**Kick-off: eight-rotor cargo drone**

Fencing, forestry and mast contractors carry tools and materials by hand up slopes that no vehicle climbs. They want an eight-rotor heavy-lift drone that carries its cargo beneath. Each machine is ordered by a single operator. We expect 40 a year, in small lots. It is a mid-priced working machine: cost counts, but after safe lifting.

**Targets**
- Cargo of 35 kg, with 12 minutes of loaded hover.
- Power from 44.4 V twelve-cell packs, which customers already charge, taken out for charging.
- At most 50 kg with batteries and without cargo, so that two people can lift it.
- A crate of 500 x 450 x 400 mm rides under the body without swinging, and is loaded from the side.
- At most 3.6 m across the turning blades, to suit forest clearings.
- It travels upright in a van, within 1.6 m long, 1.4 m wide and 1.3 m high. Propellers may be taken off. One person readies it with small hand tools.
- A loaded touchdown at 0.5 m/s leaves no lasting bend.
- If one rotor stops, it can still land under control with its cargo.
- Everything that carries a rotor passes a pull of twice that rotor's greatest thrust.
- It works in rain showers.
- It holds its position by satellite.
- On the ground, a person can keep all rotors still without relying on the flight software.

**Our shop**
We are a small metalworking and plastics shop. We have no means of laminating or cutting carbon, though we can buy parts that come finished. Assembly is by hand, and any special tooling has to pay at this volume.

---

**What the brief asks of the structure**

The machine may weigh 50 kg, so with 35 kg of cargo and about 2 kg of cargo board, take-off may reach 87 kg. My goal is 41 kg empty, but adding up the pieces gives an estimated 47 kg before cables. The sums below are for 82 kg, without cables, cargo board and dampers. At 87 kg, hover and landing loads are 6% higher.

- Hover: 82 x 9.81 / 8 = 100 N a rotor.
- Peak: 182 N a rotor, 1.8 times the weight. The proof pull is 370 N.
- Hard landing: 8 g as a working figure, or 82 x 9.81 x 8 / 4 = 1.6 kN a leg.

**1. Eight rotors in one flat ring**

Stacked pairs on four arms would save four arms. With the same propellers, though, each pair shares one disc of air, and the ideal power rises by up to 41%. Half that penalty at 87 kg means about 15.2 kW, or 3.0 kWh in 12 minutes, which is more than the packs hold. The flat ring wins.

Propellers are bought, 838 mm across. Motors stand 1,200 mm from the centre, so neighbours are 918 mm apart and their tips clear by 80 mm. Neighbours turn opposite ways to balance torque.

**2. Direct drive, sized for a lost rotor**

Hover takes an estimated 4.5 N m at 2,660 rpm. A 120 rpm/V motor gives 0.08 N m an ampere: 5 N m at its rated 63 A and 8 N m at 100 A. No reducer is needed. At 87 kg hover takes 4.8 N m, too near the rating for an estimate: the motors' heat has to be measured, and larger ones fitted if they overheat.

With one rotor stopped, the best sharing that still balances roll, pitch and yaw asks 141 N of the hardest worked, or 6.4 N m. That is over the rating and under the peak, so the pilot lands at once.

Shaft power is 8 x 4.5 x 279 = 10 kW, and about 11.5 kW from the packs. Four 16 Ah packs hold 2.84 kWh, and 12 minutes uses 2.3 kWh.

**3. Arms that fold down**

Unplugging whole arms would leave eight loose arms and eight power connectors to mate at every site. Folded sideways at right angles, the rotors still stand 850 mm from the centre, too wide for the van, and folding further runs each arm into its neighbour. Downward there is room: the pivot is 968 mm above the floor and the arm reaches 690 mm beyond it. A propeller left on is first set 45 degrees off its arm, and then clears the floor by about 30 mm.

**4. A collar carries the joint, not the pin**

Peak thrust bends the joint with 182 N x 0.63 m = 115 N m. If a latch left this to the hinge pin, 0.1 mm of wear would move the rotor by more than 1 mm. Instead, a hand-turned union nut, Tr 58 x 3, draws two butting faces together. The pin only guides the fold.

About 15 N m by hand clamps with 2.5 kN when greased. Over the 26.5 mm radius of the faces that balances 66 N m, about what hover asks: 63 N m at 82 kg and 67 at 87. Above that, the collar's lip and thread take the rest in tension, and the joint softens a little. Fork and tongue are 7075-T6 and the collar is 6061-T6, all hard anodised. An O-ring in the collar's lip drags on the tongue to hinder creep. Rubber alone can't be trusted to hold a greased thread that shakes in flight, so each collar has a brass-tipped M5 screw, which is tightened on the fork once the joint is tight and slackened before the collar is turned.

At peak thrust the collar carries 115 N m / 26.5 mm = 4.3 kN. Without any friction, its thread would turn back with 4.3 kN x 3 mm / 2π = 2.1 N m. The screw, at 1.5 N m, presses with about 1.5 kN, and at a friction of only 0.1 holds 1,500 N x 0.1 x 27 mm = 4 N m. That the screws themselves stay tight in flight is to be tested.

**5. Thin 40 mm tubes**

The arms need slots and holes, which we can't cut in carbon, so they are 7075-T6 tube: 1 mm wall outboard and 1.2 mm in the stub.

- Stub at its clamp, under proof: 370 N x 954 mm / 1,378 mm³ = 256 MPa.
- Outer tube where it leaves the joint: 370 x 576 / 1,166 = 183 MPa. The slots for the leads lie further out, where the moment is smaller, and reach about 170 MPa.

These are well under the alloy's yield, near 480 MPa, but the peak at the slots' round ends isn't worked out yet. All leads run inside.

**6. Two decks as one beam**

One thick plate would have to take the arm moments in bending. Two 2 mm aluminium decks, 50 mm apart, take them as push and pull. A milled root block clamps each stub between them. At peak thrust the 185 N m at the block, over 52 mm and two pins a deck, is 1.8 kN a pin. Spring pins take this shear, and screws only hold the decks on. Four box spars run out to the legs.

**7. An undercarriage that is also the cargo frame**

A hook would let the crate swing, so four rails ring the legs at 350 mm height and the crate is lashed to them. The legs crank outward below the ring and put the skids 854 mm apart.

At 8 g a leg's 1.6 kN acts 175 mm outside its post. The cross bars and skids tie the feet, which leaves about 125 N m at the knee. On 20 x 2.5 mm tube that is 125,000 / 537 = 233 MPa, close to the yield of aged 6061. At 87 kg it is 247, and T6 guarantees only 240.

The crate is smaller than the ring, so it stands on a board of 9 mm birch plywood, 624 x 558 mm, notched for the legs and strapped to all four rails. At 8 g the cargo presses with 35 x 9.81 x 8 = 2.75 kN.

- Board: spanning only between the long rails, it would bend with 216 N m, or 32 MPa over the crate's 500 mm. Resting on four sides it takes about half, 16 MPa, and such plywood breaks at 30 or more. A 6 mm board would reach 36.
- Rails: each takes about 730 N with the board's own weight, or 730 x 606 / 6 / 363 mm³ = 203 MPa.

Tipped by 25 degrees, the board passes out between the legs.

**8. Dry electrics with short heavy leads**

The packs stand on a tray under the canopy. Their leads run straight to two copper pillars on a power board between the decks. Anti-spark plugs are the main switch, so no separate switch in this path can open in flight. Each arm has its own 100 A fuse and a 120 A controller, which sits in the rotor's airflow.

Air enters the canopy behind a hood and leaves behind a spaced plate. Satellite antennas with compasses sit on an outside shelf, away from the main current. A latching button shorts all eight throttle leads, whatever the flight controller does.

**Making**

- Cage: 6061 tube, sawn or bent, coped, TIG welded, aged and powder coated as one.
- Decks, tray, belly, hatch, shelf, clips and foam: laser cut, some bent. One program serves any lot size.
- Root blocks and motor mounts: milled. Hinge halves and collars: turned, then milled. Their threads start from a mark, so that a tight collar's screw stands on top, where the fork is solid.
- Fuselage shell and canopy: thermoformed ABS with 3 degrees of draft.
- Cones, hood, saddles and lead covers: printed PA12. The cones come in four shapes, too few of each for moulds.
- Pods and their wedges: moulded PC-ABS, 320 of each a year in one shape.
- Bought: motors, propellers, controllers, packs, plugs, flight electronics, fasteners, and the cargo board, cut to shape.

**Assembly and service**

1. Weld and coat the cage, which then serves as the work stand. Lay the cargo board on its rails from above, and strap it down.
2. Fit leg sockets, belly, lower deck with root blocks, and spars.
3. Fit the power board, upper deck and shell.
4. Bond each hinge with its collar drawn tight, so that the faces place the pin. Clamp the stubs from below.
5. Build the outer arms aside, draw the leads through, bond and plug in.
6. Fit the tray and electronics. Test motor directions from a bench supply, without propellers.
7. Fit propellers, packs and canopy.

Four thumb screws free the canopy for changing packs. Holes in the belly let a key reach the root screws.

**Check against the brief**

- 35 kg cargo: met on paper, with thrust 1.7 times the weight at 87 kg.
- 12 minutes: 2.3 kWh of 2.84. At 87 kg it takes 2.51, or 88%. Whether cold or aged packs give that has to be worked out from their discharge curves, then flown.
- 44.4 V removable packs: met.
- 50 kg: to be weighed. The estimate of 47 kg leaves 3 kg. Cables take about 2 kg of that, by length and gauge, so the arm dampers may weigh 1 kg together, or 125 g an arm. Aluminium in place of laminate costs most of the margin.
- Crate: met on paper. It fits, with 586 x 520 mm between the legs and 446 mm from the board to the aerials' tips, and by calculation board and rails bear it in a landing at 8 g. The board comes off with the crate, so its weight, about 2 kg, counts toward take-off and not toward the 50 kg.
- 3.6 m span: met, 3.24 m.
- Van: met, 1.41 x 1.27 x 1.18 m with propellers off. The hanging arms have to be strapped for the road.
- One person with hand tools: to be tried. Collars turn by hand; their screws and the propellers need hex keys.
- 0.5 m/s touchdown: not shown. The estimate of 0.55 m/s at 82 kg falls to 0.53 at 87, with all legs landing evenly. Legs and welds have to be worked out for an uneven landing, thickened if they yield, and drop tested. At 1 m/s the cage bends.
- Lost rotor: 6.8 N m at 87 kg, within the peak of 8, to be tested.
- Twice the thrust: the stub tubes pass by calculation, with 256 MPa of 480; slotted outer tubes, couplings, motor mounts and centre frame are to be proof loaded.
- Rain: to be tested.
- Satellite position: antennas fitted, to be tested near the running motors.
- Ground stop: provided by wiring alone. That the rotors stay still, and that releasing the button starts nothing, is to be tested.
- Price: not costed. Whether moulds and forming tools pay at 40 machines a year has to be worked out before they are ordered.

Still open: no catch holds a folded arm, and the model has no straps for the road yet. They and their anchors have to be added.

A trade-off I accept: cargo has to be lashed to all four rails, because a hard landing would bend one that carries it alone.

What I don't accept: a folded arm's stop bears a push of about 50 N at the pod but not a dropped arm, and the hinge this would damage carries a rotor. This need is missed. Each arm needs a damper that slows its fall before it meets the stop and leaves the collar free to turn and slide. Its force, stroke and fixings have to be worked out from the fall, and then drop tested.

The model below doesn't have these dampers yet, and I won't release it until they are in.

design.py (build123d, millimetres) builds the pieces and their assembly, and ends with product, the parts list, where each made piece names the folder of its shop programs. Its other words: bodies: what moves as one, the first standing still; joins: how the copies of a body hold; joints: a tree, each at 0 in the pose drawn; stops: copies that meet at the end of a range; cables: drawn only; order: each copy with the way it comes from, and how far; show: about six seconds of the product at work; carries: the load of its use; yearly: how many are made in a year; spec: the ratings, loads, sizes and flows of such a product; drives: what moves each axis; tools: tool points with their payload; balances: it walks, flies, swims or balances. Part 1 of 3:

FILE: design.py
"""Eight-rotor cargo drone: fuselage, eight folding arms with direct drives, and a cargo cage on skids."""
import functools
import math

from build123d import *


# Layout. An arm's frame has x along the arm from the aircraft's centre, and z = 0 on the tube's axis.
ARMS, FIRST_ARM, ARM_Z, MOTOR_S = 8, 22.5, 988, 1200
ARM_ANGLES = [FIRST_ARM + k * 360 / ARMS for k in range(ARMS)]
BLADE_ANGLES = [93, 81, 91, 99, 89, 97, 102, 97]  # each propeller, from its arm
CORNERS = [(1, 1), (-1, 1), (-1, -1), (1, -1)]
CLEAR = {3: 3.4, 4: 4.5, 5: 5.5, 6: 6.6}  # ISO 273 medium
PITCH = {3: 0.5, 4: 0.7, 5: 0.8, 6: 1, 8: 1.25}
CLINCH_HOLE, STANDOFF_HOLE = {5: 6.4}, {3: 4.2, 4: 7.1}  # self-clinching nuts and standoffs
EDGE, PIN_PLAY = 0.5, 0.03  # lead-in chamfers; holes for bonded key pins are reamed so much over size

# Cage
POST_X, POST_Y = 303, 270
LEG_D, RAIL_D, PEG_D = 20, 18, 14
LEG_WALL, RAIL_WALL, CAGE_WALL = 2.5, 2, 1.5  # loaded, the cage is set down at 0.3 m/s, and springs back from 0.55 m/s or 8 g
LEG_TOP, KNEE_Z, ANKLE_Z, CRANK, LEG_BEND = 992, 220, 165, 124, 55
LEG_PLUG_L, LEG_PLUG_HEAD, LEG_PLUG_PLAY, WELD_CHAMFER = 15, 3, 0.2, 1  # tapped M6 for the leg bolt
FOOT_X, FOOT_Y = POST_X + CRANK, POST_Y + CRANK
RAIL_Z, CROSS_Z, COPE_LAND = 350, 57, 4
WELD_VENT, BAR_ANGLE = 3, 135  # rails and cross bars leave a leg at this angle to its crank, and breathe into it while they are welded
SKID_Z, ARCH_Z, TIP_Z, SKID_BEND = LEG_D / 2, 64, 58, 50
ARCH_Y, HEEL_Y, TOE_Y, TIP_Y = 280, 332, 600, 696
PEG_L, PEG_LAND, BAR_LAND = 46, 7.5, 5.5  # the lands are where the ears of a cope end
CARGO_BOARD_T, CARGO_BOARD_NOTCH = 9, 40  # plywood, with 16 MPa at 8 g; the notches clear the legs

# Fuselage and canopy: half sizes at the foot of the wall
SKIN, DRAFT = 2, 3  # the draft lets the shells off their tools
BELLY_Z, BELLY_T = 906, 1.5
BODY_X, BODY_Y, BODY_H, BODY_R, SHOULDER_R, LIP = 343, 310, 164, 32, 12, 9
OPENING_X, OPENING_Y, OPENING_R = 272, 242, 25  # under the canopy
STUB_HOLE = 50  # behind each cone
GASKET_T, GASKET_FITTED, GASKET_OUT = 5, 3.5, (2, 8)  # soft foam; its edges lie so far outside the canopy's wall
CANOPY_Z = BELLY_Z + BODY_H + GASKET_FITTED
CANOPY_X, CANOPY_Y, CANOPY_H, CANOPY_R, CROWN_R, BRIM = 297, 264, 107, 22, 12, 20
CLIP_X, CLIP_DROP, CLIP_W, CLIP_T, CLIP_BEND = 170, 35, 22, 3, 6
CLIP_Y, CLIP_TOE_Y, CLIP_HOLE, CLIP_PLAY = 281, 268, 11, 1  # the collar of the thumb screw passes clip and brim, and seats on its nut
CANOPY_KEY_AT, CANOPY_KEY_H = (313, 60), 10  # a post in a notch of the brim: the canopy seats one way round only
LIP_SCREW_AT, LIP_SCREW_OUT = 235, 5.6  # along each wall, and out from it
RIVNUT_HOLE, RIVNUT_HEAD = {4: 6, 5: 7}, 1  # flat-head blind rivet nuts
HOOD_W, HOOD_H, HOOD_OUT, HOOD_UP = 284, 80, 20, 15
VENTS, VENT_D, VENT_PITCH, VENT_UP = 6, 30, 44, 40  # behind the hood
HATCH_W, HATCH_H, HATCH_X, HATCH_UP, HATCH_INSET = 216, 66, -82, 61, 8
PORT_X, PORT_D, PORT_SEAL_D, PORT_SEAL_T, HATCH_SPACER = 50, 46, 58, 7, 5  # air from the packs leaves downward behind the hatch
CONE_S, CONE_FOOT_R, CONE_WALL = 477, 65, 1.8
CONE_BORE, CONE_SEAL_D, CONE_SEAL_BORE, CONE_SEAL_L, DRAIN_D, DRAIN_OUT = 46, 47, 38.5, 8, 3, 6  # the stub flexes in a foam ring
CONE_ROWS = [(0.04, 59, 1), (0.12, 53, 0.95), (0.4, 43, 0.6), (0.7, 34, 0.3), (1, 25, 0)]  # share of the length, radius, share of the wall's skew
DOME_D, DOME_H, DOME_OUT, DOME_Y, SHELF_Z = 68, 28, 70, 57, 995
SHELF_T, SHELF_NECK, SHELF_DROP, SHELF_BEND, SHELF_SCREW_Y, SHELF_SCREW_DROP = 2, 130, 38, 2, 55, 14
DOME_SCREW_X, DOME_LEAD_D, GROMMET_Y, GROMMET_DROP, GROMMET_HOLE = 20, 9, 36, 24, 8
AERIALS, AERIAL_L = [(300, 70), (-60, 285)], 90  # telemetry and control, under the belly's far sides
DOUBLER_H, DOUBLER_T = 110, 1.5  # backs the wall behind the shelf
STOP_HOLE = 16.2  # 16 mm panel button on the far wall

# Centre frame
DECK_T, DECK_GAP, DECK_APOTHEM, LOWER_EYE, UPPER_EYE = 2, 50, 255, 112, 200
DECK_WINDOW = (150, 196, 26, 42)  # from, to and the half widths there
DECK_SLOT = (70, 30)  # under and over each stub
LOWER_Z, UPPER_Z = ARM_Z - DECK_GAP / 2 - DECK_T, ARM_Z + DECK_GAP / 2
CLAMP_S, CLAMP_T, CLAMP_BOLT_Y, CLAMP_PLAY, CLAMP_THREAD = (125, 240), 12, 25, 0.2, 10  # the cheeks of a root block
ROOT_W, ROOT_WEB, ROOT_FILLET, KEY_HOLE = 62, 2.5, 11, 11
ROOT_PIN_D, ROOT_PIN_L, ROOT_PIN_Y, ROOT_PIN_DEEP = 6, 10, 16, 6.5  # ISO 8752; two a deck pass the arm's moment on, with 1.8 kN each at peak thrust
ROOT_S, ROOT_L = sum(CLAMP_S) / 2, CLAMP_S[1] - CLAMP_S[0] + CLAMP_T
SPAR_W, SPAR_WALL, SPAR_FROM, SPAR_PAST, SPAR_BOLTS = 30, 1.5, 165, 20, (180, 250)
SLEEVE_D, SLEEVE_BORE, SLEEVE_PLAY = 10, 6, 0.1  # round the spars' bolts
POST_S = math.hypot(POST_X, POST_Y)
SPAR_ANGLES = [math.degrees(math.atan2(y * POST_Y, x * POST_X)) for x, y in CORNERS]
SOCKET_D, SOCKET_BORE, SOCKET_PLAY, SOCKET_FLANGE, SOCKET_FLANGE_T = 27.4, 20.25, 0.1, 34, 2
SOCKET_STEM, SOCKET_PIN, SOCKET_SCREW_UP, SHELL_PIN_HOLE, BRIM_PIN_HOLE = 18, 12, 14, 13, 11

# Arms
TUBE_D, TUBE_WALL, STUB_WALL, STUB_S, TUBE_END, GLUE = 40, 1, 1.2, 112, 1212, 0.2
JOINT_S = 570  # where the hinge halves butt
FORK_D, FORK_L, FORK_SOCKET = 48, 92, 60
TONGUE_D, TONGUE_L, TONGUE_FLOOR = 46, 54, 7
LAND_D, FLANGE_L, FORK_ROOM_D, FORK_WEB = 54, 5, 37, 11  # under the collar
LEAD_BORE, MOUTH, FUNNEL = 24, 0.8, 2  # an XT90 plug passes; the leads meet no square edge
THREAD_D, THREAD_PITCH, THREAD_FROM, THREAD_TO, RELIEF_D, RELIEF_L = 58, 3, -28, -18, 58.8, 5  # trapezoidal, Tr 58 x 3, on the fork
THREAD_ANGLE, THREAD_DEEP, CREST_PLAY, THREAD_LEAD, THREAD_TURNS = 30, 1.75, 0.25, 1.5, 5  # the form of ISO 2904
THREAD_TIP, THREAD_DRAWN = 1.1, 0.12  # grooves so wide at their floors leave 0.27 between the flanks, and 0.22 once anodised; the collar is drawn tight
PIN_D, PIN_L, PIN_BACK, PIN_DROP, SPOT_D = 6, 24, 6, 19.5, 8  # ISO 2338 h8
PIN_SEAT = PIN_D + GLUE  # the pin floats in the fork until its bond has cured, with the collar drawn tight
SWING_PLAY, RUNOUT_R, FOLD_STOP_L = 0.3, 6.5, 15  # the tongue's face swings clear of the fork's chin, and stops on a flat behind it
KNUCKLE_R, KNUCKLE_W, KNUCKLE_PLAY, SLOT_L, SLOT_R = 6.5, 12, 0.2, 17, 3.5
BUSH_D, BUSH_L = 8, 10  # ISO 3547 wrapped bush
RING_CORD, GROOVE_D, GROOVE_FROM, GROOVE_W = 2, 49.3, 8, 2.7  # an O-ring in the collar's lip drags on the tongue
COLLAR_D, COLLAR_END, COLLAR_PLAY, COLLAR_TRAVEL, FLUTES, FLUTE_R, FLUTE_DEEP, FLUTE_L = 64, 14, 0.2, 32, 12, 7, 1, 28
COLLAR_SCREW_X, COLLAR_SCREW_L = -6, 5  # M5 with a brass tip; tightened on the fork's land with 1.5 N m, it locks the collar
KEY_D, KEY_PLAY, STUB_KEY_L, TUBE_KEY_L, KEY_TIP_Y, FORK_KEY_X = 4, 0.1, 6, 8, 17.8, -62  # pins that clock the tubes
TONGUE_KEY_X = COLLAR_END + COLLAR_TRAVEL + KEY_D / 2  # this one stands proud, and stops the unscrewed collar
STUB_END, TUBE_S = JOINT_S - FORK_L + FORK_SOCKET, JOINT_S + TONGUE_FLOOR
ESC_S, ESC_L, ESC_W, ESC_H, ESC_Z = 903, 112, 50, 26, 22
ESC_SCREW_PITCH, SIDE_SCREW_UP, ESC_VENT = 48, 7, (26, 14)
COVER_L, COVER_W, COVER_H, COVER_SCREW_S = 49, 44, 16, 865
SADDLE_W, SADDLE_Z, PILOT_D, PILOT_DEEP = 46, 13, 2.3, 8.5
EAR, EAR_PLAY = (9, 10, 11), 0.2  # the saddle's ears stand inside the skirts of controller and cover
COVER_S = ESC_S - COVER_L - 1
LEAD_SLOTS = [(877, 40), (990, 32)]  # supply out, phases in: middle and length
LEAD_SLOT_W, LINER_T, LINER_Z, LINER_PLAY = 16, 1, 16, 0.3  # the saddle lines the tube's slots
SLACK_S, SLACK = range(175, 500, 50), 11  # the leads wave in the stub, and give 36 mm for folding
MOTOR_Z, MOTOR_D, MOTOR_H, BELL_SEAM = 47, 108, 32, 2
MOTOR_PCD, HUB_PCD, PILOT = 40, 23, 10  # four M4 each
PHASE_X, PHASE_SLOT = 21, (9, 18)  # the phase leads rise from the tube's open end
MOUNT_X, MOUNT_Y, MOUNT_LOW, MOUNT_TOP, CHEEK = (-36, 22), (-26, 31), -22.5, 4, 8
PINCH_Y, PINCH_SEAT, PINCH_STEP_Y, PINCH_SLIT, PINCH_THREAD = 26, -13, 22, 2, 13  # the pinch screws are tightened with 1.2 N m
MOUNT_WINDOW, MOUNT_WINDOW_Z, POD_SCREW_Y, POD_THREAD = (42, 15), 31.5, -20, 8
MOUNT_KEY_Y, MOUNT_KEY_THREAD = -12, 14  # the inner pod screw goes on into the tube: it sets the rotor upright, and keeps the mount on
POD_LOW, POD_R, POD_WALL, WEDGE_FROM, WEDGE_TO, WEDGE_W = -24.5, 8, 2, -98, -43, 58
POD_TOP, POD_DRAFT, POD_BORE, NOSE_WALL = MOTOR_Z - EDGE, 1.5, TUBE_D + 0.6, 1.5
POD_VENT_D, POD_VENT_X, POD_VENT_Y = 12, -16, 28  # air for the motor
CHIN_FROM, CHIN_R = 6, 100  # the pod's underside sweeps up toward the tip
PROP_R, HUB_D, HUB_H, PLATE_D, PLATE_T = 419, 46, 18, 34, 3
BLADE_ROWS = [  # radius, chord, angle, thickness, leading edge y and z, bluntness of the trailing edge
    (10, 38, 0, 16, 19, 9, 1), (28, 37, 0, 16, 18.5, 9, 1), (48, 38, 8, 14, 19, 11.5, 0.8), (72, 52, 20, 11, 20, 14, 0.4),
    (100, 69, 22, 9, 22, 16, 0.1), (135, 76, 19, 8, 24, 17, 0), (180, 73, 15, 7, 25, 18, 0), (230, 65, 12, 5.8, 25, 19, 0),
    (280, 56, 10, 4.8, 24, 20, 0), (330, 46, 8.5, 3.8, 22, 21, 0), (375, 35, 7.5, 2.8, 19, 22, 0), (403, 23, 7, 2, 14, 22.5, 0), (PROP_R, 8, 6, 1.2, 6, 23, 0)]

# Electrics
VOLTS, HOVER_AMPS = 44.4, 260
PDB_APOTHEM, PDB_T, PDB_POST, PDB_SCREW_R, PDB_PAD_R = 70, 2, 16, 68.5, 52
PDB_Z = LOWER_Z + PDB_POST
PDB_SCREWS = [(x * PDB_SCREW_R, y * PDB_SCREW_R) for x, y in ((1, 0), (0, 1), (-1, 0), (0, -1))]
XT_W, XT_H, XT_L, XT_PITCH, XT_NOSE, XT_GRIP, XT_HOLE, XT_BACK = 21, 10, 29, 10.9, 11, 18, 3.8, 4  # XT90
FEED_R, FEED_ANGLES = 66, (135, 225)  # the two outlets for the supply board
TRAY_X, TRAY_Y, TRAY_WING, TRAY_BAY, TRAY_T, TRAY_POST = 238, 236, 175, 72, 1.5, 16
TRAY_Z = UPPER_Z + TRAY_POST
FLOOR_Z = TRAY_Z + TRAY_T
TRAY_SCREWS = [(x * a, y * b) for a, b in ((104, 106), (215, 20)) for x, y in CORNERS] + [(0, 222), (0, -222)]
PACK, PACK_X, PACK_PLUG_Z, PAD_T = (78, 190, 130), (112, 194), 60, 5
PACK_WINDOW = (96, 130, 12)  # in tray and pad
PACK_Z, PACK_MID = FLOOR_Z + PAD_T, sum(PACK_X) / 2
PACK_SPAN = PACK_X[1] - PACK_X[0] + PACK[0]
PLUG_W, PLUG_H, PLUG_NOSE, PLUG_L, PLUG_PITCH = 30, 14, 10, 26, 14  # QS8
STRAP_W, STRAP_T, STRAP_Y = 25, 1.5, 55
TAB_W, TAB_H, TAB_BEND, TAB_RELIEF, TAB_Y = 70, 25, 4.5, 4, PACK[1] / 2 + 1  # bent up from the tray at both ends of the packs
BUS_X, PILLAR_FLATS, PILLAR_THREAD, PILLAR_HOLE = 16, 17, 14, 26
PLUS_Z, MINUS_Z = FLOOR_Z + 50, FLOOR_Z + 24  # the pillars' tops
LUG_T, LUG_W, LUG_TUBE, LUG_END, LUG_BARREL, LUG_FAN = 2, 13, 7.5, 23.5, 11, (22, 58, 94, 130)  # DIN 46234, 16 mm2
WASHER_T, DISC_T, DISC_H = 1.6, 0.9, 1  # ISO 7089 and DIN 2093 A 16; free, the disc spring is 1.25 high
GUARD, GUARD_T, GUARD_UP, GUARD_POSTS = (90, 76), 2, 75, [(-25, 28), (25, 28)]
LEAD_HOLES, LEAD_HOLE_D = [(-55, 12), (55, 12)], 20  # the small plugs pass their grommets
SENSOR, SENSOR_EYE = (40, 40, 20), 22
DAMPED_Y, DAMPED_PLATE, DAMPER_AT, DAMPER_H, DAMPER_HOLE = 76, (116, 74), (48, 27), 12, 7
PILOT_BOX, RADIO_BOX, RADIO_X, RADIO_Y = (84, 44, 17), (56, 38, 14), 150, 152
BOARD, BOARD_T, BOARD_Y, BOARD_SCREW, BOARD_POST = (124, 88), 1.6, 166, (57, 39), 8
BOARD_Z = TRAY_Z + BOARD_POST
BOARD_PLUGS = {"feed A": (-54, 8), "feed B": (-54, 27), "sensor": (-53, -14), "supply A": (-31, -14), "pulses": (0, -14), "supply B": (29, -14), "radio": (55, 6), "stop": (55, 22),
               **{f"throttle {(k + 2) % ARMS + 1}": ((k - (ARMS - 1) / 2) * 13, -38) for k in range(ARMS)}}

ON = (Align.CENTER, Align.CENTER, Align.MIN)
UNDER = (Align.CENTER, Align.CENTER, Align.MAX)
CUT = Mode.SUBTRACT
SLOPE = math.tan(math.radians(DRAFT))


def polar(radius, angle):
    return radius * math.cos(math.radians(angle)), radius * math.sin(math.radians(angle))


def wall(half, turn, up):
    """The drafted wall that faces `turn`, `up` over its foot: x along it, y up it, z outward."""
    face = Plane((half - up * SLOPE, 0, up), x_dir=(0, 1, 0), z_dir=(1, 0, SLOPE))
    return Rot(0, 0, turn) * face.location


def turned(outline, axis=Axis.X):
    """A solid of revolution from (along, radius) corners."""
    with BuildPart() as part:
        with BuildSketch(Plane.XZ):
            Polygon(*[(a, r) if axis == Axis.X else (r, a) for a, r in outline], align=None)
        revolve(axis=axis)
    return part.part


def across(x, z, d, y=0.0, length=200.0):
    """A round cutter along y, with its middle at (x, y, z)."""
    return Solid.make_cylinder(d / 2, length, Plane((x, y - length / 2, z), z_dir=(0, 1, 0)))


def along(x, length, d):
    """A round cutter on the x axis, from x."""
    return Solid.make_cylinder(d / 2, length, Plane.YZ.offset(x))


# ---------------------------------------------------------------- cage
LEG_PATH = [(0, LEG_TOP - LEG_PLUG_HEAD), (0, KNEE_Z), (CRANK * math.sqrt(2), ANKLE_Z), (CRANK * math.sqrt(2), SKID_Z + COPE_LAND)]
SKID_HALF = [(ARCH_Y, ARCH_Z), (HEEL_Y, SKID_Z), (TOE_Y, SKID_Z), (TIP_Y, TIP_Z)]
SKID_PATH = [(-y, z) for y, z in SKID_HALF[::-1]] + SKID_HALF


def bent_tube(corners, radius, wall_t):
    with BuildPart() as tube:
        with BuildLine(Plane.XZ) as path:
            FilletPolyline(*corners, radius=radius)
        (x0, z0), (x1, z1) = corners[:2]
        with BuildSketch(Plane((x0, 0, z0), x_dir=(0, 1, 0), z_dir=(x1 - x0, 0, z1 - z0))):
            Circle(LEG_D / 2)
            Circle(LEG_D / 2 - wall_t, mode=CUT)
        sweep(path=path.wire())
    return tube.part


def leg_vents(hand):
    """Under the ends of two rails and a cross bar: each lies on the leg's axis, with z out through the wall."""
    return [Pos(x, 0, z) * Rot(0, 0, side * BAR_ANGLE) * Rot(0, 90, 0) for x, z, side in ((0, RAIL_Z, 1), (0, RAIL_Z, -1), (LEG_PATH[-1][0], CROSS_Z, hand))]


def make_leg(hand):
    """Cranked along the diagonal; its foot is coped to the skid, which crosses at 45 degrees."""
    with BuildPart() as leg:
        add(bent_tube(LEG_PATH, LEG_BEND, LEG_WALL))
        with Locations(Location((LEG_PATH[-1][0], 0, SKID_Z), (0, 0, -45 * hand))):
            Cylinder(LEG_D / 2, 3 * LEG_D, rotation=(90, 0, 0), mode=CUT)
        with Locations(leg_vents(hand)):
            Cylinder(WELD_VENT / 2, LEG_D, align=ON, mode=CUT)
    return leg.part


def make_left_leg():
    return make_leg(1)


def make_right_leg():
    return make_leg(-1)


LEG_PLUG_R = LEG_D / 2 - LEG_WALL - LEG_PLUG_PLAY / 2
LEG_PLUG_OUTLINE = [(-LEG_PLUG_L, LEG_PLUG_R - EDGE), (EDGE - LEG_PLUG_L, LEG_PLUG_R), (-LEG_PLUG_HEAD, LEG_PLUG_R), (-LEG_PLUG_HEAD, LEG_D / 2 - WELD_CHAMFER),
                    (WELD_CHAMFER - LEG_PLUG_HEAD, LEG_D / 2), (-EDGE, LEG_D / 2), (0, LEG_D / 2 - EDGE)]


def make_leg_plug():
    """Welded into the top of a leg, and dressed flush."""
    return turned(LEG_PLUG_OUTLINE + [(0, 6 / 2), (-LEG_PLUG_L, 6 / 2)], Axis.Z)


def make_skid():
    return bent_tube(SKID_PATH, SKID_BEND, CAGE_WALL)


def coped_tube(span, d, wall_t, land, length=None):
    """A tube between posts at x = 0 and x = span, sawn `land` short of their axes."""
    with BuildPart() as tube:
        with BuildSketch(Plane.YZ.offset(land)):
            Circle(d / 2)
            Circle(d / 2 - wall_t, mode=CUT)
        extrude(amount=(length or span - land) - land)
        with Locations((0, 0), (span, 0)):
            Hole(LEG_D / 2)
    return tube.part


def make_long_rail():
    return coped_tube(2 * POST_X, RAIL_D, RAIL_WALL, BAR_LAND)


def make_short_rail():
    """Its inner ears are notched again, for the long rails."""
    with BuildPart() as rail:
        add(coped_tube(2 * POST_Y, RAIL_D, RAIL_WALL, BAR_LAND))
        add([across(x, 0, RAIL_D, RAIL_D / 2, RAIL_D) for x in (0, 2 * POST_Y)], mode=CUT)
    return rail.part


def make_cross_bar():
    return coped_tube(2 * FOOT_X, RAIL_D, CAGE_WALL, BAR_LAND)


def make_peg():
    return coped_tube(2 * PEG_L, PEG_D, CAGE_WALL, PEG_LAND, PEG_L)


def make_cargo_board():
    """The crate stands on it; it lies on all four rails, with its face grain along the long ones."""
    tie = (RAIL_D + STRAP_T) / 2
    with BuildPart() as board:
        with BuildSketch():
            Rectangle(2 * POST_X + RAIL_D, 2 * POST_Y + RAIL_D)
            with Locations(POSTS):
                RectangleRounded(CARGO_BOARD_NOTCH, CARGO_BOARD_NOTCH, 6, mode=CUT)
            with Locations([(0, side * (POST_Y - tie)) for side in (1, -1)]):
                SlotOverall(STRAP_W + 6, 4, mode=CUT)
            with Locations([(side * (POST_X - tie), 0) for side in (1, -1)]):
                SlotOverall(STRAP_W + 6, 4, rotation=90, mode=CUT)
        extrude(amount=CARGO_BOARD_T)
    return board.part


def make_board_strap():
    """Hook-and-loop strap round a rail and the edge of the cargo board; the origin is on the rail's axis."""
    high = RAIL_D + CARGO_BOARD_T
    with BuildPart() as strap:
        with BuildSketch(Plane.XZ):
            with Locations((0, CARGO_BOARD_T / 2)):
                RectangleRounded(RAIL_D + 2 * STRAP_T, high + 2 * STRAP_T, STRAP_T)
                Rectangle(RAIL_D, high, mode=CUT)
        extrude(amount=STRAP_W / 2, both=True)
    return strap.part


# ---------------------------------------------------------------- fuselage and canopy
@functools.cache
def dome(half_x, half_y, high, corner, crown, inset):
    """The drafted box of a formed shell, `inset` under its outer face, standing on a slab for its flange."""
    with BuildPart() as box:
        with BuildSketch():
            RectangleRounded(2 * (half_x - inset), 2 * (half_y - inset), corner - inset)
        extrude(amount=high - inset, taper=DRAFT)
        fillet(box.edges().group_by(Axis.Z)[-1], crown - inset)
        with Locations((0, 0, SKIN - inset)):
            Box(2 * half_x + 120, 2 * half_y + 120, 20, align=UNDER)
        foot = box.faces().filter_by(Plane.XY).sort_by(Axis.Z)[1].inner_wires()[0]
        fillet(foot.edges(), SKIN + inset)
    return box.part


BODY_FORM = (BODY_X, BODY_Y, BODY_H, BODY_R, SHOULDER_R)
CANOPY_FORM = (CANOPY_X, CANOPY_Y, CANOPY_H, CANOPY_R, CROWN_R)
LIP_SIZE = (2 * (BODY_X + LIP), 2 * (BODY_Y + LIP), BODY_R + LIP)
BRIM_SIZE = (2 * (CANOPY_X + BRIM), 2 * (CANOPY_Y + BRIM), CANOPY_R)
OPENING = (2 * OPENING_X, 2 * OPENING_Y, OPENING_R)
POSTS = [(x * POST_X, y * POST_Y) for x, y in CORNERS]
ARM_UP = ARM_Z - BELLY_Z
SHELF_WALL = wall(BODY_X, 180, SHELF_Z - BELLY_Z)
STOP_WALL = wall(BODY_X, 0, ARM_UP)
HATCH_WALL = wall(CANOPY_Y, -90, HATCH_UP) * Pos(HATCH_X, 0)
HATCH_SCREWS = [(x * (HATCH_W / 2 - HATCH_INSET), y * (HATCH_H / 2 - HATCH_INSET)) for x in (-1, 0, 1) for y in (-1, 1)]
PORTS = [HATCH_WALL * Pos(side * PORT_X, 0) for side in (1, -1)]
CLIP_SCREWS = [(x * CLIP_X, y * CLIP_Y) for x, y in CORNERS]
LIP_SCREWS = [place for side in (1, -1) for k in (-1, 0, 1) for place in ((side * (BODY_X + LIP_SCREW_OUT), k * LIP_SCREW_AT), (k * LIP_SCREW_AT, side * (BODY_Y + LIP_SCREW_OUT)))]
BRIM_HOLES = [(POSTS, BRIM_PIN_HOLE), (CLIP_SCREWS + [CANOPY_KEY_AT], CLIP_HOLE)]
SHELF_HOLES = [(side * y, drop, d) for y, drop, d in ((SHELF_SCREW_Y, SHELF_SCREW_DROP, CLEAR[4]), (GROMMET_Y, GROMMET_DROP, GROMMET_HOLE)) for side in (1, -1)]
SHELL_HOLES = [  # each: its place on the outside, and its diameter
    *[(wall(half, turn, ARM_UP) * Pos(side * (half - ARM_UP * SLOPE) * math.tan(math.radians(FIRST_ARM)), 0), STUB_HOLE)
      for half, turn in ((BODY_X, 0), (BODY_Y, 90), (BODY_X, 180), (BODY_Y, 270)) for side in (1, -1)],
    *[(SHELF_WALL * Pos(x, -drop), d) for x, drop, d in SHELF_HOLES],
    *[(Pos(x, y, BODY_H), RIVNUT_HOLE[5]) for x, y in CLIP_SCREWS], (Pos(*CANOPY_KEY_AT, BODY_H), CLEAR[4]),
    *[(Pos(x, y, SKIN), CLEAR[3]) for x, y in LIP_SCREWS], (STOP_WALL, STOP_HOLE)]
CANOPY_HOLES = [
    *[(wall(CANOPY_X, 180, VENT_UP) * Pos((k - (VENTS - 1) / 2) * VENT_PITCH, 0), VENT_D) for k in range(VENTS)],
    *[(place, PORT_D) for place in PORTS], *[(HATCH_WALL * Pos(x, y), RIVNUT_HOLE[4]) for x, y in HATCH_SCREWS]]


def formed_shell(form, outline, holes):
    with BuildPart() as shell:
        add(dome(*form, 0))
        add(dome(*form, SKIN), mode=CUT)
        with BuildSketch(Plane.XY.offset(-1)):
            RectangleRounded(*outline)
        extrude(amount=form[2] + 2, mode=Mode.INTERSECT)
        add([Solid.make_cylinder(d / 2, 4 * SKIN, Plane(place).offset(-3 * SKIN)) for place, d in holes], mode=CUT)
    return shell.part


def make_fuselage_shell():
    with BuildPart() as shell:
        add(formed_shell(BODY_FORM, LIP_SIZE, SHELL_HOLES))
        with BuildSketch(Plane.XY.offset(BODY_H)):
            RectangleRounded(*OPENING)
            with Locations(POSTS):
                Circle(SHELL_PIN_HOLE / 2)
        extrude(amount=-2 * SKIN, mode=CUT)
    return shell.part


def make_canopy():
    with BuildPart() as canopy:
        add(formed_shell(CANOPY_FORM, BRIM_SIZE, CANOPY_HOLES))
        for places, d in BRIM_HOLES:
            with Locations(places):
                Cylinder(d / 2, 3 * SKIN, mode=CUT)
    return canopy.part


CLIP_CORNER = BODY_Y - (CANOPY_Z + SKIN - BELLY_Z) * SLOPE + CLIP_PLAY
CLIP_TOE, CLIP_SCREW = CLIP_CORNER - CLIP_TOE_Y, CLIP_CORNER - CLIP_Y


def make_canopy_clip():
    """Spreads the thumb screw's pull over the brim. The origin is the inner corner: the toe lies along -x, and the leg guides the canopy down the wall."""
    with BuildPart() as clip:
        with BuildSketch(Plane.XZ) as section:
            foot, out = Vector(*polar(CLIP_DROP + 1, DRAFT - 90)), Vector(*polar(CLIP_T, DRAFT))
            knee = (CLIP_T * math.tan(math.radians(45 - DRAFT / 2)), CLIP_T)
            Polygon((0, 0), foot, foot + out, knee, (-CLIP_TOE, CLIP_T), (-CLIP_TOE, 0), align=None)
            fillet(section.vertices().sort_by_distance((0, 0))[0], CLIP_BEND)
            fillet(section.vertices().sort_by_distance(knee)[0], CLIP_BEND + CLIP_T)
        extrude(amount=CLIP_W / 2, both=True)
        with BuildSketch(Plane(wall(0, 0, 0) * Pos(0, CLIP_W / 2 - CLIP_DROP))):
            Rectangle(2 * CLIP_W, 2 * CLIP_W, align=(Align.CENTER, Align.MAX))
            Circle(CLIP_W / 2, mode=CUT)
        extrude(amount=2 * CLIP_T, both=True, mode=CUT)
        with Locations((-CLIP_SCREW, 0, CLIP_T)):
            Hole(CLIP_HOLE / 2)
    return clip.part


def make_belly():
    with BuildPart() as belly:
        with BuildSketch():
            RectangleRounded(*LIP_SIZE)
            with Locations(POSTS):
                Circle(SOCKET_D / 2 + 0.25, mode=CUT)
            with Locations([polar(SPAR_BOLTS[0], a) for a in SPAR_ANGLES]):
                Circle(CLEAR[5] / 2, mode=CUT)
            with Locations(LIP_SCREWS):
                Circle(CLEAR[3] / 2, mode=CUT)
            with Locations(AERIALS):
                Circle(CLEAR[6] / 2, mode=CUT)
            with Locations(PINCH_BOLTS + STUB_SCREWS + TIE_SCREWS + PILLARS):
                Circle(KEY_HOLE / 2, mode=CUT)  # a key reaches the screws of root blocks and pillars
            with GridLocations(BUS_X, 0, 9, 1):
                SlotOverall(70, 6, rotation=90, mode=CUT)  # air for the power board
        extrude(amount=BELLY_T)
    return belly.part


def make_gasket():
    with BuildPart() as gasket:
        with BuildSketch():
            for out, mode in zip(GASKET_OUT[::-1], (Mode.ADD, CUT)):
                RectangleRounded(2 * (CANOPY_X + out), 2 * (CANOPY_Y + out), CANOPY_R + out, mode=mode)
        extrude(amount=GASKET_T)
    return gasket.part


def make_hood():
    """Sloping rain hood over the battery vents, open along its lower edge."""
    rim = 6
    with BuildPart() as hood:
        with BuildSketch(Plane.YZ):
            Polygon((0, 0), (HOOD_H, 0), (HOOD_H, SKIN), (0, HOOD_OUT), align=None)
        extrude(amount=HOOD_W / 2, both=True)
        fillet(hood.faces().sort_by(Axis.Z)[-1].edges().sort_by(Axis.Y)[1:], 1.5)
        with BuildSketch(Plane.YZ):
            Polygon((0, 0), (HOOD_H - 1, 0), (0, HOOD_OUT - SKIN), align=None)
        extrude(amount=HOOD_W / 2 - rim, both=True, mode=CUT)
    return hood.part


def make_hatch():
    """Stands off the wall on spacers, and keeps rain out of the two air ports."""
    with BuildPart() as hatch:
        with BuildSketch():
            RectangleRounded(HATCH_W, HATCH_H, 5)
            with Locations(HATCH_SCREWS):
                Circle(CLEAR[4] / 2, mode=CUT)
        extrude(amount=BELLY_T)
    return hatch.part


def make_port_seal():
    """An arch over each port, open downward; it only leads rain aside, and is pressed lightly."""
    with BuildPart() as seal:
        with BuildSketch():
            for d, mode in ((PORT_SEAL_D, Mode.ADD), (PORT_D, CUT)):
                Circle(d / 2, mode=mode)
                Rectangle(d, PORT_SEAL_D / 2, align=(Align.CENTER, Align.MAX), mode=mode)
        extrude(amount=PORT_SEAL_T)
    return seal.part


def make_cone_seal():
    """Drawn free; the cone's nose squeezes it on to the stub."""
    with BuildPart() as seal:
        Cylinder(CONE_SEAL_D / 2, CONE_SEAL_L, align=ON)
        Hole(CONE_SEAL_BORE / 2)
    return seal.part


def make_cone(half, skew):
    """Fairing from the wall to the hinge; the origin is the middle of its nose."""
    length = CONE_S - (half - ARM_UP * SLOPE) / math.cos(math.radians(skew))

    def station(share, lean, back=0.0):
        normal = Vector(*polar(1, skew * lean), SLOPE * lean)
        return Plane((-length * (1 - share), 0, 0), x_dir=Vector(0, 0, 1).cross(normal), z_dir=normal).offset(back)

    rim = 1.2
    with BuildPart() as cone:
        for place, radius in [(station(0, 1, rim), CONE_FOOT_R)] + [(station(share, lean), r) for share, r, lean in CONE_ROWS]:
            with BuildSketch(place):
                Circle(radius)
        loft()
        with BuildSketch(station(0, 1)):
            Circle(CONE_FOOT_R)
        extrude(amount=rim)
        for place, radius in ((station(0, 1, -1), 54.5 - CONE_WALL), (station(0.85, 0.15), 29.5 - CONE_WALL)):
            with BuildSketch(place):
                Circle(radius)
        loft(mode=CUT)
        add(along(-length, 2 * length, CONE_BORE), mode=CUT)
        with Locations((DRAIN_OUT - length, 0, 0)):
            Cylinder(DRAIN_D / 2, 2 * CONE_FOOT_R, align=UNDER, mode=CUT)
    return cone.part


def make_short_cone_left():
    return make_cone(BODY_X, -FIRST_ARM)


def make_long_cone_right():
    return make_cone(BODY_Y, FIRST_ARM)


def make_long_cone_left():
    return make_cone(BODY_Y, -FIRST_ARM)


def make_short_cone_right():
    return make_cone(BODY_X, FIRST_ARM)


SHELF_W = 2 * DOME_Y + DOME_D
DOME_HOLES = [(x, d) for x, d in ((-DOME_SCREW_X, CLEAR[3]), (0, DOME_LEAD_D), (DOME_SCREW_X, CLEAR[3]))]


def make_antenna_shelf():
    """x runs out from the wall, and the top face is z = 0; the flange hangs along the wall's draft."""
    down = Vector(SLOPE, -1).normalized()
    inner = SHELF_T / math.cos(math.radians(DRAFT)) + SHELF_T * SLOPE
    with BuildPart() as shelf:
        with BuildSketch(Plane.XZ) as section:
            foot = down * SHELF_DROP
            Polygon((0, 0), foot, foot + Vector(-down.Y, down.X) * SHELF_T, (inner, -SHELF_T), (DOME_OUT + DOME_D, -SHELF_T), (DOME_OUT + DOME_D, 0), align=None)
            fillet(section.vertices().sort_by_distance((inner, -SHELF_T))[0], SHELF_BEND)
            fillet(section.vertices().sort_by(Axis.X)[0], SHELF_BEND + SHELF_T)
        extrude(amount=SHELF_W, both=True)
        with BuildSketch():
            Rectangle(2 * DOME_OUT, SHELF_NECK)
            with Locations((DOME_OUT, 0)):
                SlotOverall(SHELF_W, DOME_D, rotation=90)
        extrude(amount=2 * SHELF_DROP, both=True, mode=Mode.INTERSECT)
        for x, d in DOME_HOLES:
            with Locations([(DOME_OUT + x, side * DOME_Y) for side in (1, -1)]):
                Cylinder(d / 2, 3 * SHELF_T, mode=CUT)
        for y, drop, d in SHELF_HOLES:
            with Locations(wall(0, 0, 0) * Pos(y, -drop)):
                Cylinder(d / 2, 3 * SHELF_T, mode=CUT)
    return shelf.part


def make_shelf_doubler():
    with BuildPart() as doubler:
        with BuildSketch():
            RectangleRounded(SHELF_NECK, DOUBLER_H, 10)
            with GridLocations(2 * SHELF_SCREW_Y, 0, 2, 1):
                Circle(CLEAR[4] / 2, mode=CUT)
            with Locations((0, SHELF_SCREW_DROP - GROMMET_DROP)), GridLocations(2 * GROMMET_Y, 0, 2, 1):
                Circle(GROMMET_HOLE / 2 + 3, mode=CUT)
        extrude(amount=DOUBLER_T)
    return doubler.part


# ---------------------------------------------------------------- centre frame
# The upper deck is screwed to both sides of each cheek, the lower deck to the web's side only: the other is the jaw that pinches the stub
TIE_SCREWS, PINCH_BOLTS, ROOT_PINS = ([tuple((Rot(0, 0, a) * Pos(s, y)).position)[:2] for a in ARM_ANGLES for s in CLAMP_S] for y in (CLAMP_BOLT_Y, -CLAMP_BOLT_Y, ROOT_PIN_Y))
STUB_SCREWS = [polar(CLAMP_S[0], a) for a in ARM_ANGLES]  # their tips clock the stubs, and keep them in
SPAR_INNER, SPAR_OUTER = ([polar(s, a) for a in SPAR_ANGLES] for s in SPAR_BOLTS)


def make_deck(holes, eye):
    near, far, narrow, wide = DECK_WINDOW
    with BuildPart() as deck:
        with BuildSketch() as plan:
            RegularPolygon(DECK_APOTHEM, ARMS, major_radius=False)
            with PolarLocations(0, 4):
                Polygon((near, -narrow), (far, -wide), (far, wide), (near, narrow), align=None, mode=CUT)
            fillet(plan.vertices(), 8)
            Circle(eye / 2, mode=CUT)
            with PolarLocations(ROOT_S, ARMS, FIRST_ARM):
                SlotOverall(*DECK_SLOT, mode=CUT)
            for places, d in holes + [(ROOT_PINS, ROOT_PIN_D)]:
                with Locations(places):
                    Circle(d / 2, mode=CUT)
        extrude(amount=DECK_T)
    return deck.part


def make_lower_deck():
    return make_deck([(SPAR_OUTER, CLINCH_HOLE[5]), (TIE_SCREWS + STUB_SCREWS + SPAR_INNER, CLEAR[5]), (PINCH_BOLTS, KEY_HOLE), (PDB_SCREWS, STANDOFF_HOLE[4])], LOWER_EYE)


def make_upper_deck():
    return make_deck([(TIE_SCREWS + PINCH_BOLTS + SPAR_OUTER + SPAR_INNER, CLEAR[5]), (TRAY_SCREWS, STANDOFF_HOLE[4])], UPPER_EYE)


ROOT_CHEEKS, ROOT_BAY, ROOT_BORE = [s - ROOT_S for s in CLAMP_S], ROOT_L - 2 * CLAMP_T, TUBE_D + CLAMP_PLAY


def make_root_block():
    """Two slit cheeks that pinch the stub, and a web that makes one beam of the two decks; the origin is its middle."""
    end, bore, top = ROOT_L / 2, ROOT_BORE / 2, DECK_GAP / 2
    with BuildPart() as block:
        Box(ROOT_L, ROOT_W, DECK_GAP)
        add(turned([(-end, 0), (-end, bore + EDGE), (EDGE - end, bore), (end - EDGE, bore), (end, bore + EDGE), (end, 0)]), mode=CUT)
        Box(ROOT_L, ROOT_W, PINCH_SLIT, align=(Align.CENTER, Align.MAX, Align.CENTER), mode=CUT)
        with BuildSketch():
            with Locations((0, -ROOT_W / 2 - ROOT_WEB)):
                RectangleRounded(ROOT_BAY, 2 * ROOT_W, ROOT_FILLET)
        extrude(amount=top, both=True, mode=CUT)
        with Locations([(x, CLAMP_BOLT_Y, side * (top - CLAMP_THREAD / 2)) for x in ROOT_CHEEKS for side in (1, -1)]):
            Cylinder(5 / 2, CLAMP_THREAD, mode=CUT)
        with Locations([(x, ROOT_PIN_Y, side * (top - ROOT_PIN_DEEP / 2)) for x in ROOT_CHEEKS for side in (1, -1)]):
            Cylinder(ROOT_PIN_D / 2, ROOT_PIN_DEEP, mode=CUT)
        with Locations([(x, -CLAMP_BOLT_Y, 0) for x in ROOT_CHEEKS]):
            Cylinder(5 / 2, top, align=ON, mode=CUT)
            Cylinder(CLEAR[5] / 2, top, align=UNDER, mode=CUT)
        with Locations((ROOT_CHEEKS[0], 0, 0)):
            Cylinder(5 / 2, top, align=UNDER, mode=CUT)
    return block.part


def make_spar():
    """Box tube from the decks to a corner, bored into its side walls so that two screws clamp them on the socket; the origin lies on the leg's axis."""
    with BuildPart() as spar:
        with BuildSketch(Plane.YZ.offset(SPAR_PAST)):
            Rectangle(SPAR_W, DECK_GAP)
            Rectangle(SPAR_W - 2 * SPAR_WALL, DECK_GAP - 2 * SPAR_WALL, mode=CUT)
        extrude(amount=SPAR_FROM - POST_S - SPAR_PAST)
        Hole((SOCKET_D + SOCKET_PLAY) / 2)
        with Locations([(s - POST_S, 0) for s in SPAR_BOLTS]):
            Hole((SLEEVE_D + SLEEVE_PLAY) / 2)
        add(across(0, SOCKET_SCREW_UP, CLEAR[5]), mode=CUT)
    return spar.part


def make_crush_sleeve():
    with BuildPart() as sleeve:
        Cylinder(SLEEVE_D / 2, DECK_GAP, align=ON)
        Hole(SLEEVE_BORE / 2)
    return sleeve.part


SOCKET_TOP = UPPER_Z + 2 - BELLY_Z
SOCKET_OUTLINE = [  # height over the belly, radius
    (BODY_H, SOCKET_PIN / 2 - EDGE), (BODY_H - EDGE, SOCKET_PIN / 2), (BODY_H - SKIN, SOCKET_PIN / 2), (BODY_H - SKIN, SOCKET_STEM / 2),
    (SOCKET_TOP + 4, SOCKET_STEM / 2), (SOCKET_TOP, SOCKET_D / 2), (-BELLY_T, SOCKET_D / 2), (-BELLY_T, SOCKET_FLANGE / 2), (-BELLY_T - SOCKET_FLANGE_T, SOCKET_FLANGE / 2)]


def make_leg_socket():
    """Takes the leg from below, passes through the spar, and carries belly and shell. The leg's bolt comes from above; its washer holds the shell, and its head locates the canopy."""
    top, bottom = SOCKET_OUTLINE[0][0], SOCKET_OUTLINE[-1][0]
    bore = [(bottom, SOCKET_BORE / 2 + EDGE), (bottom + EDGE, SOCKET_BORE / 2), (LEG_TOP - BELLY_Z, SOCKET_BORE / 2), (LEG_TOP - BELLY_Z, CLEAR[6] / 2), (top, CLEAR[6] / 2)]
    with BuildPart() as socket:
        add(turned(SOCKET_OUTLINE + bore, Axis.Z))
        add(across(0, ARM_UP + SOCKET_SCREW_UP, 5), mode=CUT)
    return socket.part


# ---------------------------------------------------------------- arms
def plain_tube(length, wall_t, key_x):
    with BuildPart() as tube:
        with BuildSketch(Plane.YZ):
            Circle(TUBE_D / 2)
            Circle(TUBE_D / 2 - wall_t, mode=CUT)
        extrude(amount=length)
        add(across(key_x, 0, KEY_D + KEY_PLAY, TUBE_D / 2, TUBE_D / 2), mode=CUT)
    return tube.part


def make_stub():
    with BuildPart() as stub:
        add(plain_tube(STUB_END - STUB_S, STUB_WALL, JOINT_S + FORK_KEY_X - STUB_S))
        with Locations((CLAMP_S[0] - STUB_S, 0)):
            Cylinder(CLEAR[5] / 2, TUBE_D, align=UNDER, mode=CUT)
    return stub.part


TUBE_SLOTS, TUBE_SLOT_W = [(s - TUBE_S, length + 2 * (LINER_T + LINER_PLAY)) for s, length in LEAD_SLOTS], LEAD_SLOT_W + 2 * (LINER_T + LINER_PLAY)


def make_arm_tube():
    with BuildPart() as tube:
        add(plain_tube(TUBE_END - TUBE_S, TUBE_WALL, TONGUE_KEY_X - TONGUE_FLOOR))
        with BuildSketch():
            for x, length in TUBE_SLOTS:
                with Locations((x, 0)):
                    SlotOverall(length, TUBE_SLOT_W)
        extrude(amount=TUBE_D, mode=CUT)
        with Locations((MOTOR_S + CHEEK_X[0] - TUBE_S, MOUNT_KEY_Y)):
            Cylinder((4 + KEY_PLAY) / 2, TUBE_D, align=UNDER, mode=CUT)
    return tube.part


SEAT_R = (TUBE_D + GLUE) / 2
FORK_ROOT_R, COLLAR_ROOT_R = THREAD_D / 2 - THREAD_DEEP, THREAD_D / 2 + CREST_PLAY
COLLAR_CORE_R, COLLAR_START = COLLAR_ROOT_R - THREAD_DEEP, THREAD_FROM - 2
FORK_START = COLLAR_START - THREAD_PITCH / 2 - THREAD_DRAWN
FORK_CHIN_R, FOLD_STOP_Z = PIN_BACK - SWING_PLAY, -PIN_DROP - PIN_BACK
FORK_OUTSIDE = [(0, LAND_D / 2 - EDGE), (-EDGE, LAND_D / 2), (THREAD_TO, LAND_D / 2), (THREAD_TO, THREAD_D / 2 - THREAD_LEAD), (THREAD_TO - THREAD_LEAD, THREAD_D / 2),
                (THREAD_FROM + THREAD_LEAD, THREAD_D / 2), (THREAD_FROM, THREAD_D / 2 - THREAD_LEAD), (THREAD_FROM, FORK_D / 2), (EDGE - FORK_L, FORK_D / 2), (-FORK_L, FORK_D / 2 - EDGE)]
FORK_INSIDE = [(-FORK_L, SEAT_R + EDGE), (EDGE - FORK_L, SEAT_R), (FORK_SOCKET - FORK_L, SEAT_R), (FORK_SOCKET - FORK_L, FORK_ROOM_D / 2), ((LEAD_BORE - FORK_ROOM_D) / 2 - FORK_WEB, FORK_ROOM_D / 2),
               (-FORK_WEB, LEAD_BORE / 2), (-FUNNEL, LEAD_BORE / 2), (0, LEAD_BORE / 2 + FUNNEL)]
TONGUE_OUTSIDE = [(TONGUE_L, TONGUE_D / 2 - EDGE), (TONGUE_L - 3 * EDGE, TONGUE_D / 2), (FLANGE_L, TONGUE_D / 2), (FLANGE_L, LAND_D / 2 - EDGE), (FLANGE_L - EDGE, LAND_D / 2), (0, LAND_D / 2)]
TONGUE_INSIDE = [(0, LEAD_BORE / 2 + MOUTH), (MOUTH, LEAD_BORE / 2), (TONGUE_FLOOR - FUNNEL, LEAD_BORE / 2), (TONGUE_FLOOR, LEAD_BORE / 2 + FUNNEL), (TONGUE_FLOOR, SEAT_R), (TONGUE_L - EDGE, SEAT_R), (TONGUE_L, SEAT_R + EDGE)]
COLLAR_BORE, COLLAR_LIP, RELIEF_TO = (LAND_D + COLLAR_PLAY) / 2, (TONGUE_D + COLLAR_PLAY) / 2, THREAD_TO + RELIEF_L
COLLAR_OUTSIDE = [(THREAD_FROM, COLLAR_D / 2 - 1), (THREAD_FROM + 1, COLLAR_D / 2), (COLLAR_END - 2, COLLAR_D / 2), (COLLAR_END, COLLAR_D / 2 - 2)]
COLLAR_INSIDE = [(COLLAR_END, COLLAR_LIP), (FLANGE_L + EDGE, COLLAR_LIP), (FLANGE_L, COLLAR_LIP + EDGE), (FLANGE_L, COLLAR_BORE), (RELIEF_TO + EDGE, COLLAR_BORE),
                 (RELIEF_TO, COLLAR_CORE_R), (THREAD_FROM + THREAD_LEAD, COLLAR_CORE_R), (THREAD_FROM, COLLAR_CORE_R + THREAD_LEAD)]
COLLAR_GROOVES = [(THREAD_TO, RELIEF_TO, RELIEF_D), (GROOVE_FROM, GROOVE_FROM + GROOVE_W, GROOVE_D)]  # thread relief, O-ring


def thread_groove(start, root, depth):
    """The turns of a right-handed groove along x; it opens from the radius `root` outward by `depth`, or inward."""
    tip = THREAD_TIP / 2
    mouth = tip + abs(depth) * math.tan(math.radians(THREAD_ANGLE / 2))
    with BuildPart() as turn:
        with BuildLine() as path:
            Helix(THREAD_PITCH, THREAD_PITCH, root)
        with BuildSketch(Plane.XZ):
            Polygon((root, -tip), (root + depth, -mouth), (root + depth, mouth), (root, tip), align=None)
        sweep(path=path.wire(), is_frenet=True)
    return [Pos(start + k * THREAD_PITCH, 0) * Rot(0, 90, 0) * turn.part for k in range(THREAD_TURNS)]


def make_hinge_fork():
    """Fixed half of the folding joint, with the thread for the collar; the origin is the middle of the butting face."""
    with BuildPart() as fork:
        add(turned(FORK_OUTSIDE + FORK_INSIDE))
        for turn in thread_groove(FORK_START, FORK_ROOT_R, THREAD_DEEP + CREST_PLAY):
            add(turn, mode=CUT)
        with BuildSketch(Plane.XY.offset(-LEAD_BORE / 4)):
            RectangleRounded(2 * SLOT_L, KNUCKLE_W + KNUCKLE_PLAY, SLOT_R)
        extrude(amount=-LAND_D, mode=CUT)
        with BuildSketch(Plane.XZ):  # the chin is round about the pin, so that the arm can swing down
            with BuildLine(mode=Mode.PRIVATE) as swing:
                CenterArc((-PIN_BACK, -PIN_DROP), FORK_CHIN_R + RUNOUT_R, 0, -90)
            SlotArc(swing.wire(), 2 * RUNOUT_R)
            with Locations((0, FOLD_STOP_Z)):
                Rectangle(FOLD_STOP_L, PIN_BACK, align=(Align.MAX, Align.MAX))
        extrude(amount=LAND_D, both=True, mode=CUT)
        add([across(-PIN_BACK, -PIN_DROP, SPOT_D, PIN_L / 2 + 10, 20), across(FORK_KEY_X, 0, KEY_D + PIN_PLAY, TUBE_D / 2, TUBE_D / 2)], mode=CUT)
        add(across(-PIN_BACK, -PIN_DROP, PIN_SEAT), mode=CUT)
    return fork.part


def make_hinge_tongue():
    """Swinging half; the collar's lip hooks behind its flange."""
    with BuildPart() as tongue:
        add(turned(TONGUE_OUTSIDE + TONGUE_INSIDE))
        with BuildSketch(Plane.XZ):
            with Locations((-PIN_BACK, -PIN_DROP)):
                Rectangle(PIN_BACK, 2 * KNUCKLE_R, align=(Align.MIN, Align.CENTER))
                Circle(KNUCKLE_R)
                Circle(BUSH_D / 2, mode=CUT)
        extrude(amount=KNUCKLE_W / 2, both=True)
        add(across(TONGUE_KEY_X, 0, KEY_D + PIN_PLAY, TUBE_D / 2, TUBE_D / 2), mode=CUT)
    return tongue.part


def make_lock_collar():
    """A union nut: 15 N m by hand draws the tongue's flange against the fork with 2.5 kN, and the collar, not the pin, carries the arm in flight."""
    with BuildPart() as collar:
        add(turned(COLLAR_OUTSIDE + COLLAR_INSIDE))
        add([along(start, end - start, d) for start, end, d in COLLAR_GROOVES], mode=CUT)
        for turn in thread_groove(COLLAR_START, COLLAR_ROOT_R, -THREAD_DEEP - CREST_PLAY):
            add(turn, mode=CUT)
        with BuildSketch(Plane.YZ.offset(COLLAR_END)):
            with PolarLocations(COLLAR_D / 2 + FLUTE_R - FLUTE_DEEP, FLUTES, 180 / FLUTES):
                Circle(FLUTE_R)
        extrude(amount=-FLUTE_L, mode=CUT)
        with Locations((COLLAR_SCREW_X, 0)):
            Cylinder(5 / 2, COLLAR_D, align=ON, mode=CUT)  # between two flutes
    return collar.part


SIDE_SCREWS = [(ESC_S + ESC_L / 2 + k * ESC_SCREW_PITCH, ESC_W / 2) for k in (-1, 0, 1)] + [(COVER_SCREW_S, COVER_W / 2)]  # along the arm, and the half width there

def make_saddle():
    """Bonded to the tube under the controller and the lead cover; the origin is on the tube's axis at ESC_S."""
    length = ESC_S + ESC_L - COVER_S
    with BuildPart() as saddle:
        with BuildSketch(Plane.XY.offset(SADDLE_Z)):
            with Locations((ESC_L - length / 2, 0)):
                RectangleRounded(length, SADDLE_W, 4)
        extrude(amount=ESC_Z - SADDLE_Z)
        add(along(-length, 2 * length, 2 * SEAT_R), mode=CUT)
        for rim, mode in ((2 * LINER_T, Mode.ADD), (0, CUT)):
            with BuildSketch(Plane.XY.offset(LINER_Z)):
                for s, slot in LEAD_SLOTS:
                    with Locations((s - ESC_S, 0)):
                        SlotOverall(slot + rim, LEAD_SLOT_W + rim)
            extrude(amount=ESC_Z - LINER_Z, mode=mode)
        for s, half in SIDE_SCREWS:
            face = half - SKIN - EAR_PLAY
            with Locations([(s - ESC_S, side * (face - EAR[1] / 2), ESC_Z - 1) for side in (1, -1)]):
                Box(EAR[0], EAR[1], EAR[2] + 1, align=ON)
            add([across(s - ESC_S, ESC_Z + SIDE_SCREW_UP, PILOT_D, side * (face - PILOT_DEEP / 2), PILOT_DEEP) for side in (1, -1)], mode=CUT)
    return saddle.part


def make_lead_cover():
    with BuildPart() as cover:
        Box(COVER_L, COVER_W, COVER_H, align=(Align.MIN, Align.CENTER, Align.MIN))
        fillet(cover.edges().filter_by(Axis.Z).group_by(Axis.X)[0], 5)
        fillet(cover.faces().sort_by(Axis.Z)[-1].edges().sort_by(Axis.X)[:-1], 2)
        with BuildSketch():
            with Locations((SKIN + COVER_L, 0)):
                RectangleRounded(2 * COVER_L, COVER_W - 2 * SKIN, 3)
        extrude(amount=COVER_H - SKIN, mode=CUT)
        add(across(COVER_SCREW_S - COVER_S, SIDE_SCREW_UP, CLEAR[3]), mode=CUT)
    return cover.part


MOTOR_SCREWS = [polar(MOTOR_PCD / 2, 45 + 90 * k) for k in range(4)]
HUB_SCREWS = [polar(HUB_PCD / 2, 45 + 90 * k) for k in range(4)]
CHEEK_X = [MOUNT_X[0] + CHEEK / 2, 0]
MOUNT_BAYS = [(CHEEK_X[0] + CHEEK / 2, -CHEEK / 2), (CHEEK / 2, MOUNT_X[1])]
MOUNT_BORE = TUBE_D + CLAMP_PLAY
POD_SCREWS = [(CHEEK_X[0], MOUNT_KEY_Y, MOUNT_KEY_THREAD), (CHEEK_X[1], POD_SCREW_Y, POD_THREAD)]


def make_motor_mount():
    """Two slit cheeks that clamp the tube, under the motor's table; the origin is where the two axes cross."""
    left, right = MOUNT_Y
    with BuildPart() as mount:
        with BuildSketch(Plane.YZ.offset(MOUNT_X[0])):
            Polygon((left, MOUNT_LOW), (PINCH_STEP_Y, MOUNT_LOW), (PINCH_STEP_Y, PINCH_SEAT), (right, PINCH_SEAT), (right, MOTOR_Z), (left, MOTOR_Z), align=None)
            Circle(MOUNT_BORE / 2, mode=CUT)
            Rectangle(right, PINCH_SLIT, align=(Align.MIN, Align.CENTER), mode=CUT)
            with Locations(((left + right) / 2, MOUNT_WINDOW_Z)):
                SlotOverall(*MOUNT_WINDOW, mode=CUT)
        extrude(amount=MOUNT_X[1] - MOUNT_X[0])
        add(turned([(MOUNT_X[0], 0), (MOUNT_X[0], MOUNT_BORE / 2 + EDGE), (MOUNT_X[0] + 2 * EDGE, MOUNT_BORE / 2 - EDGE), (MOUNT_X[0] + 2 * EDGE, 0)]), mode=CUT)
        for start, end in MOUNT_BAYS:
            with Locations(((start + end) / 2, 0, MOTOR_Z - MOUNT_TOP)):
                Box(end - start, 4 * right, 2 * MOTOR_Z, align=UNDER, mode=CUT)
        with BuildSketch(Plane.XY.offset(MOTOR_Z)):
            with Locations(MOTOR_SCREWS):
                Circle(CLEAR[4] / 2)
            with Locations((PHASE_X + PHASE_SLOT[0] / 2, 0)):
                RectangleRounded(2 * PHASE_SLOT[0], PHASE_SLOT[1], PHASE_SLOT[0] / 2)
        extrude(amount=-MOUNT_TOP, mode=CUT)
        with Locations([(x, PINCH_Y, 0) for x in CHEEK_X]):
            Cylinder(CLEAR[4] / 2, -PINCH_SEAT, align=UNDER, mode=CUT)
            Cylinder(4 / 2, PINCH_THREAD, align=ON, mode=CUT)
        for x, y, deep in POD_SCREWS:
            with Locations((x, y, MOUNT_LOW)):
                Cylinder(4 / 2, deep, align=ON, mode=CUT)
    return mount.part


def drum(inset):
    """The pod's form, `inset` under its outer face."""
    with BuildPart() as body:
        with BuildSketch(Plane.XY.offset(POD_TOP)):
            Circle(MOTOR_D / 2 - inset)
        extrude(amount=POD_LOW + inset - POD_TOP, taper=POD_DRAFT)
        with BuildSketch(Plane.XZ):
            with Locations((CHIN_FROM, 0)):
                Rectangle(MOTOR_D / 2, MOTOR_D, align=(Align.MIN, Align.MAX))
            with Locations((CHIN_FROM, POD_LOW + CHIN_R)):
                Circle(CHIN_R - inset, mode=CUT)
        extrude(amount=MOTOR_D, both=True, mode=CUT)
        fillet(body.edges().filter_by(lambda e: e.geom_type != GeomType.LINE and e.center().Z < 0), POD_R - inset)
    return body.part


def pod_cone(grow=0.0):
    """The pod's side wall, carried on above and below."""
    past, slope = 40, math.tan(math.radians(POD_DRAFT))
    return turned([(z, r) for z in (POD_LOW - past, POD_TOP + past) for r in (0, MOTOR_D / 2 + grow + (z - POD_TOP) * slope)[::1 if z < 0 else -1]], Axis.Z)


POD_HOLES = [(x, y, CLEAR[4]) for x, y, _ in POD_SCREWS] + [(x, PINCH_Y, 8) for x in CHEEK_X]  # screws; key holes that also drain
POD_HOLES += [(POD_VENT_X, k * POD_VENT_Y, POD_VENT_D) for k in (-1, 0, 1)]


def make_pod():
    """Cup under the motor."""
    with BuildPart() as pod:
        add(drum(0))
        add([drum(POD_WALL), along(-MOTOR_D, MOTOR_D, POD_BORE)], mode=CUT)
        for x, y, d in POD_HOLES:
            with Locations((x, y, POD_LOW)):
                Cylinder(d / 2, 5 * POD_WALL, mode=CUT)
    return pod.part


def wedge(nose_wall, inset):
    with BuildPart() as body:
        with BuildSketch(Plane.YZ.offset(WEDGE_FROM)):
            Circle(POD_BORE / 2 + nose_wall)
        with BuildSketch(Plane.YZ.offset(WEDGE_TO)):
            with Locations((0, (POD_TOP + POD_LOW) / 2)):
                Ellipse(WEDGE_W / 2 - inset, (POD_TOP - POD_LOW) / 2 - 1 - inset)
        loft()
    return body.part
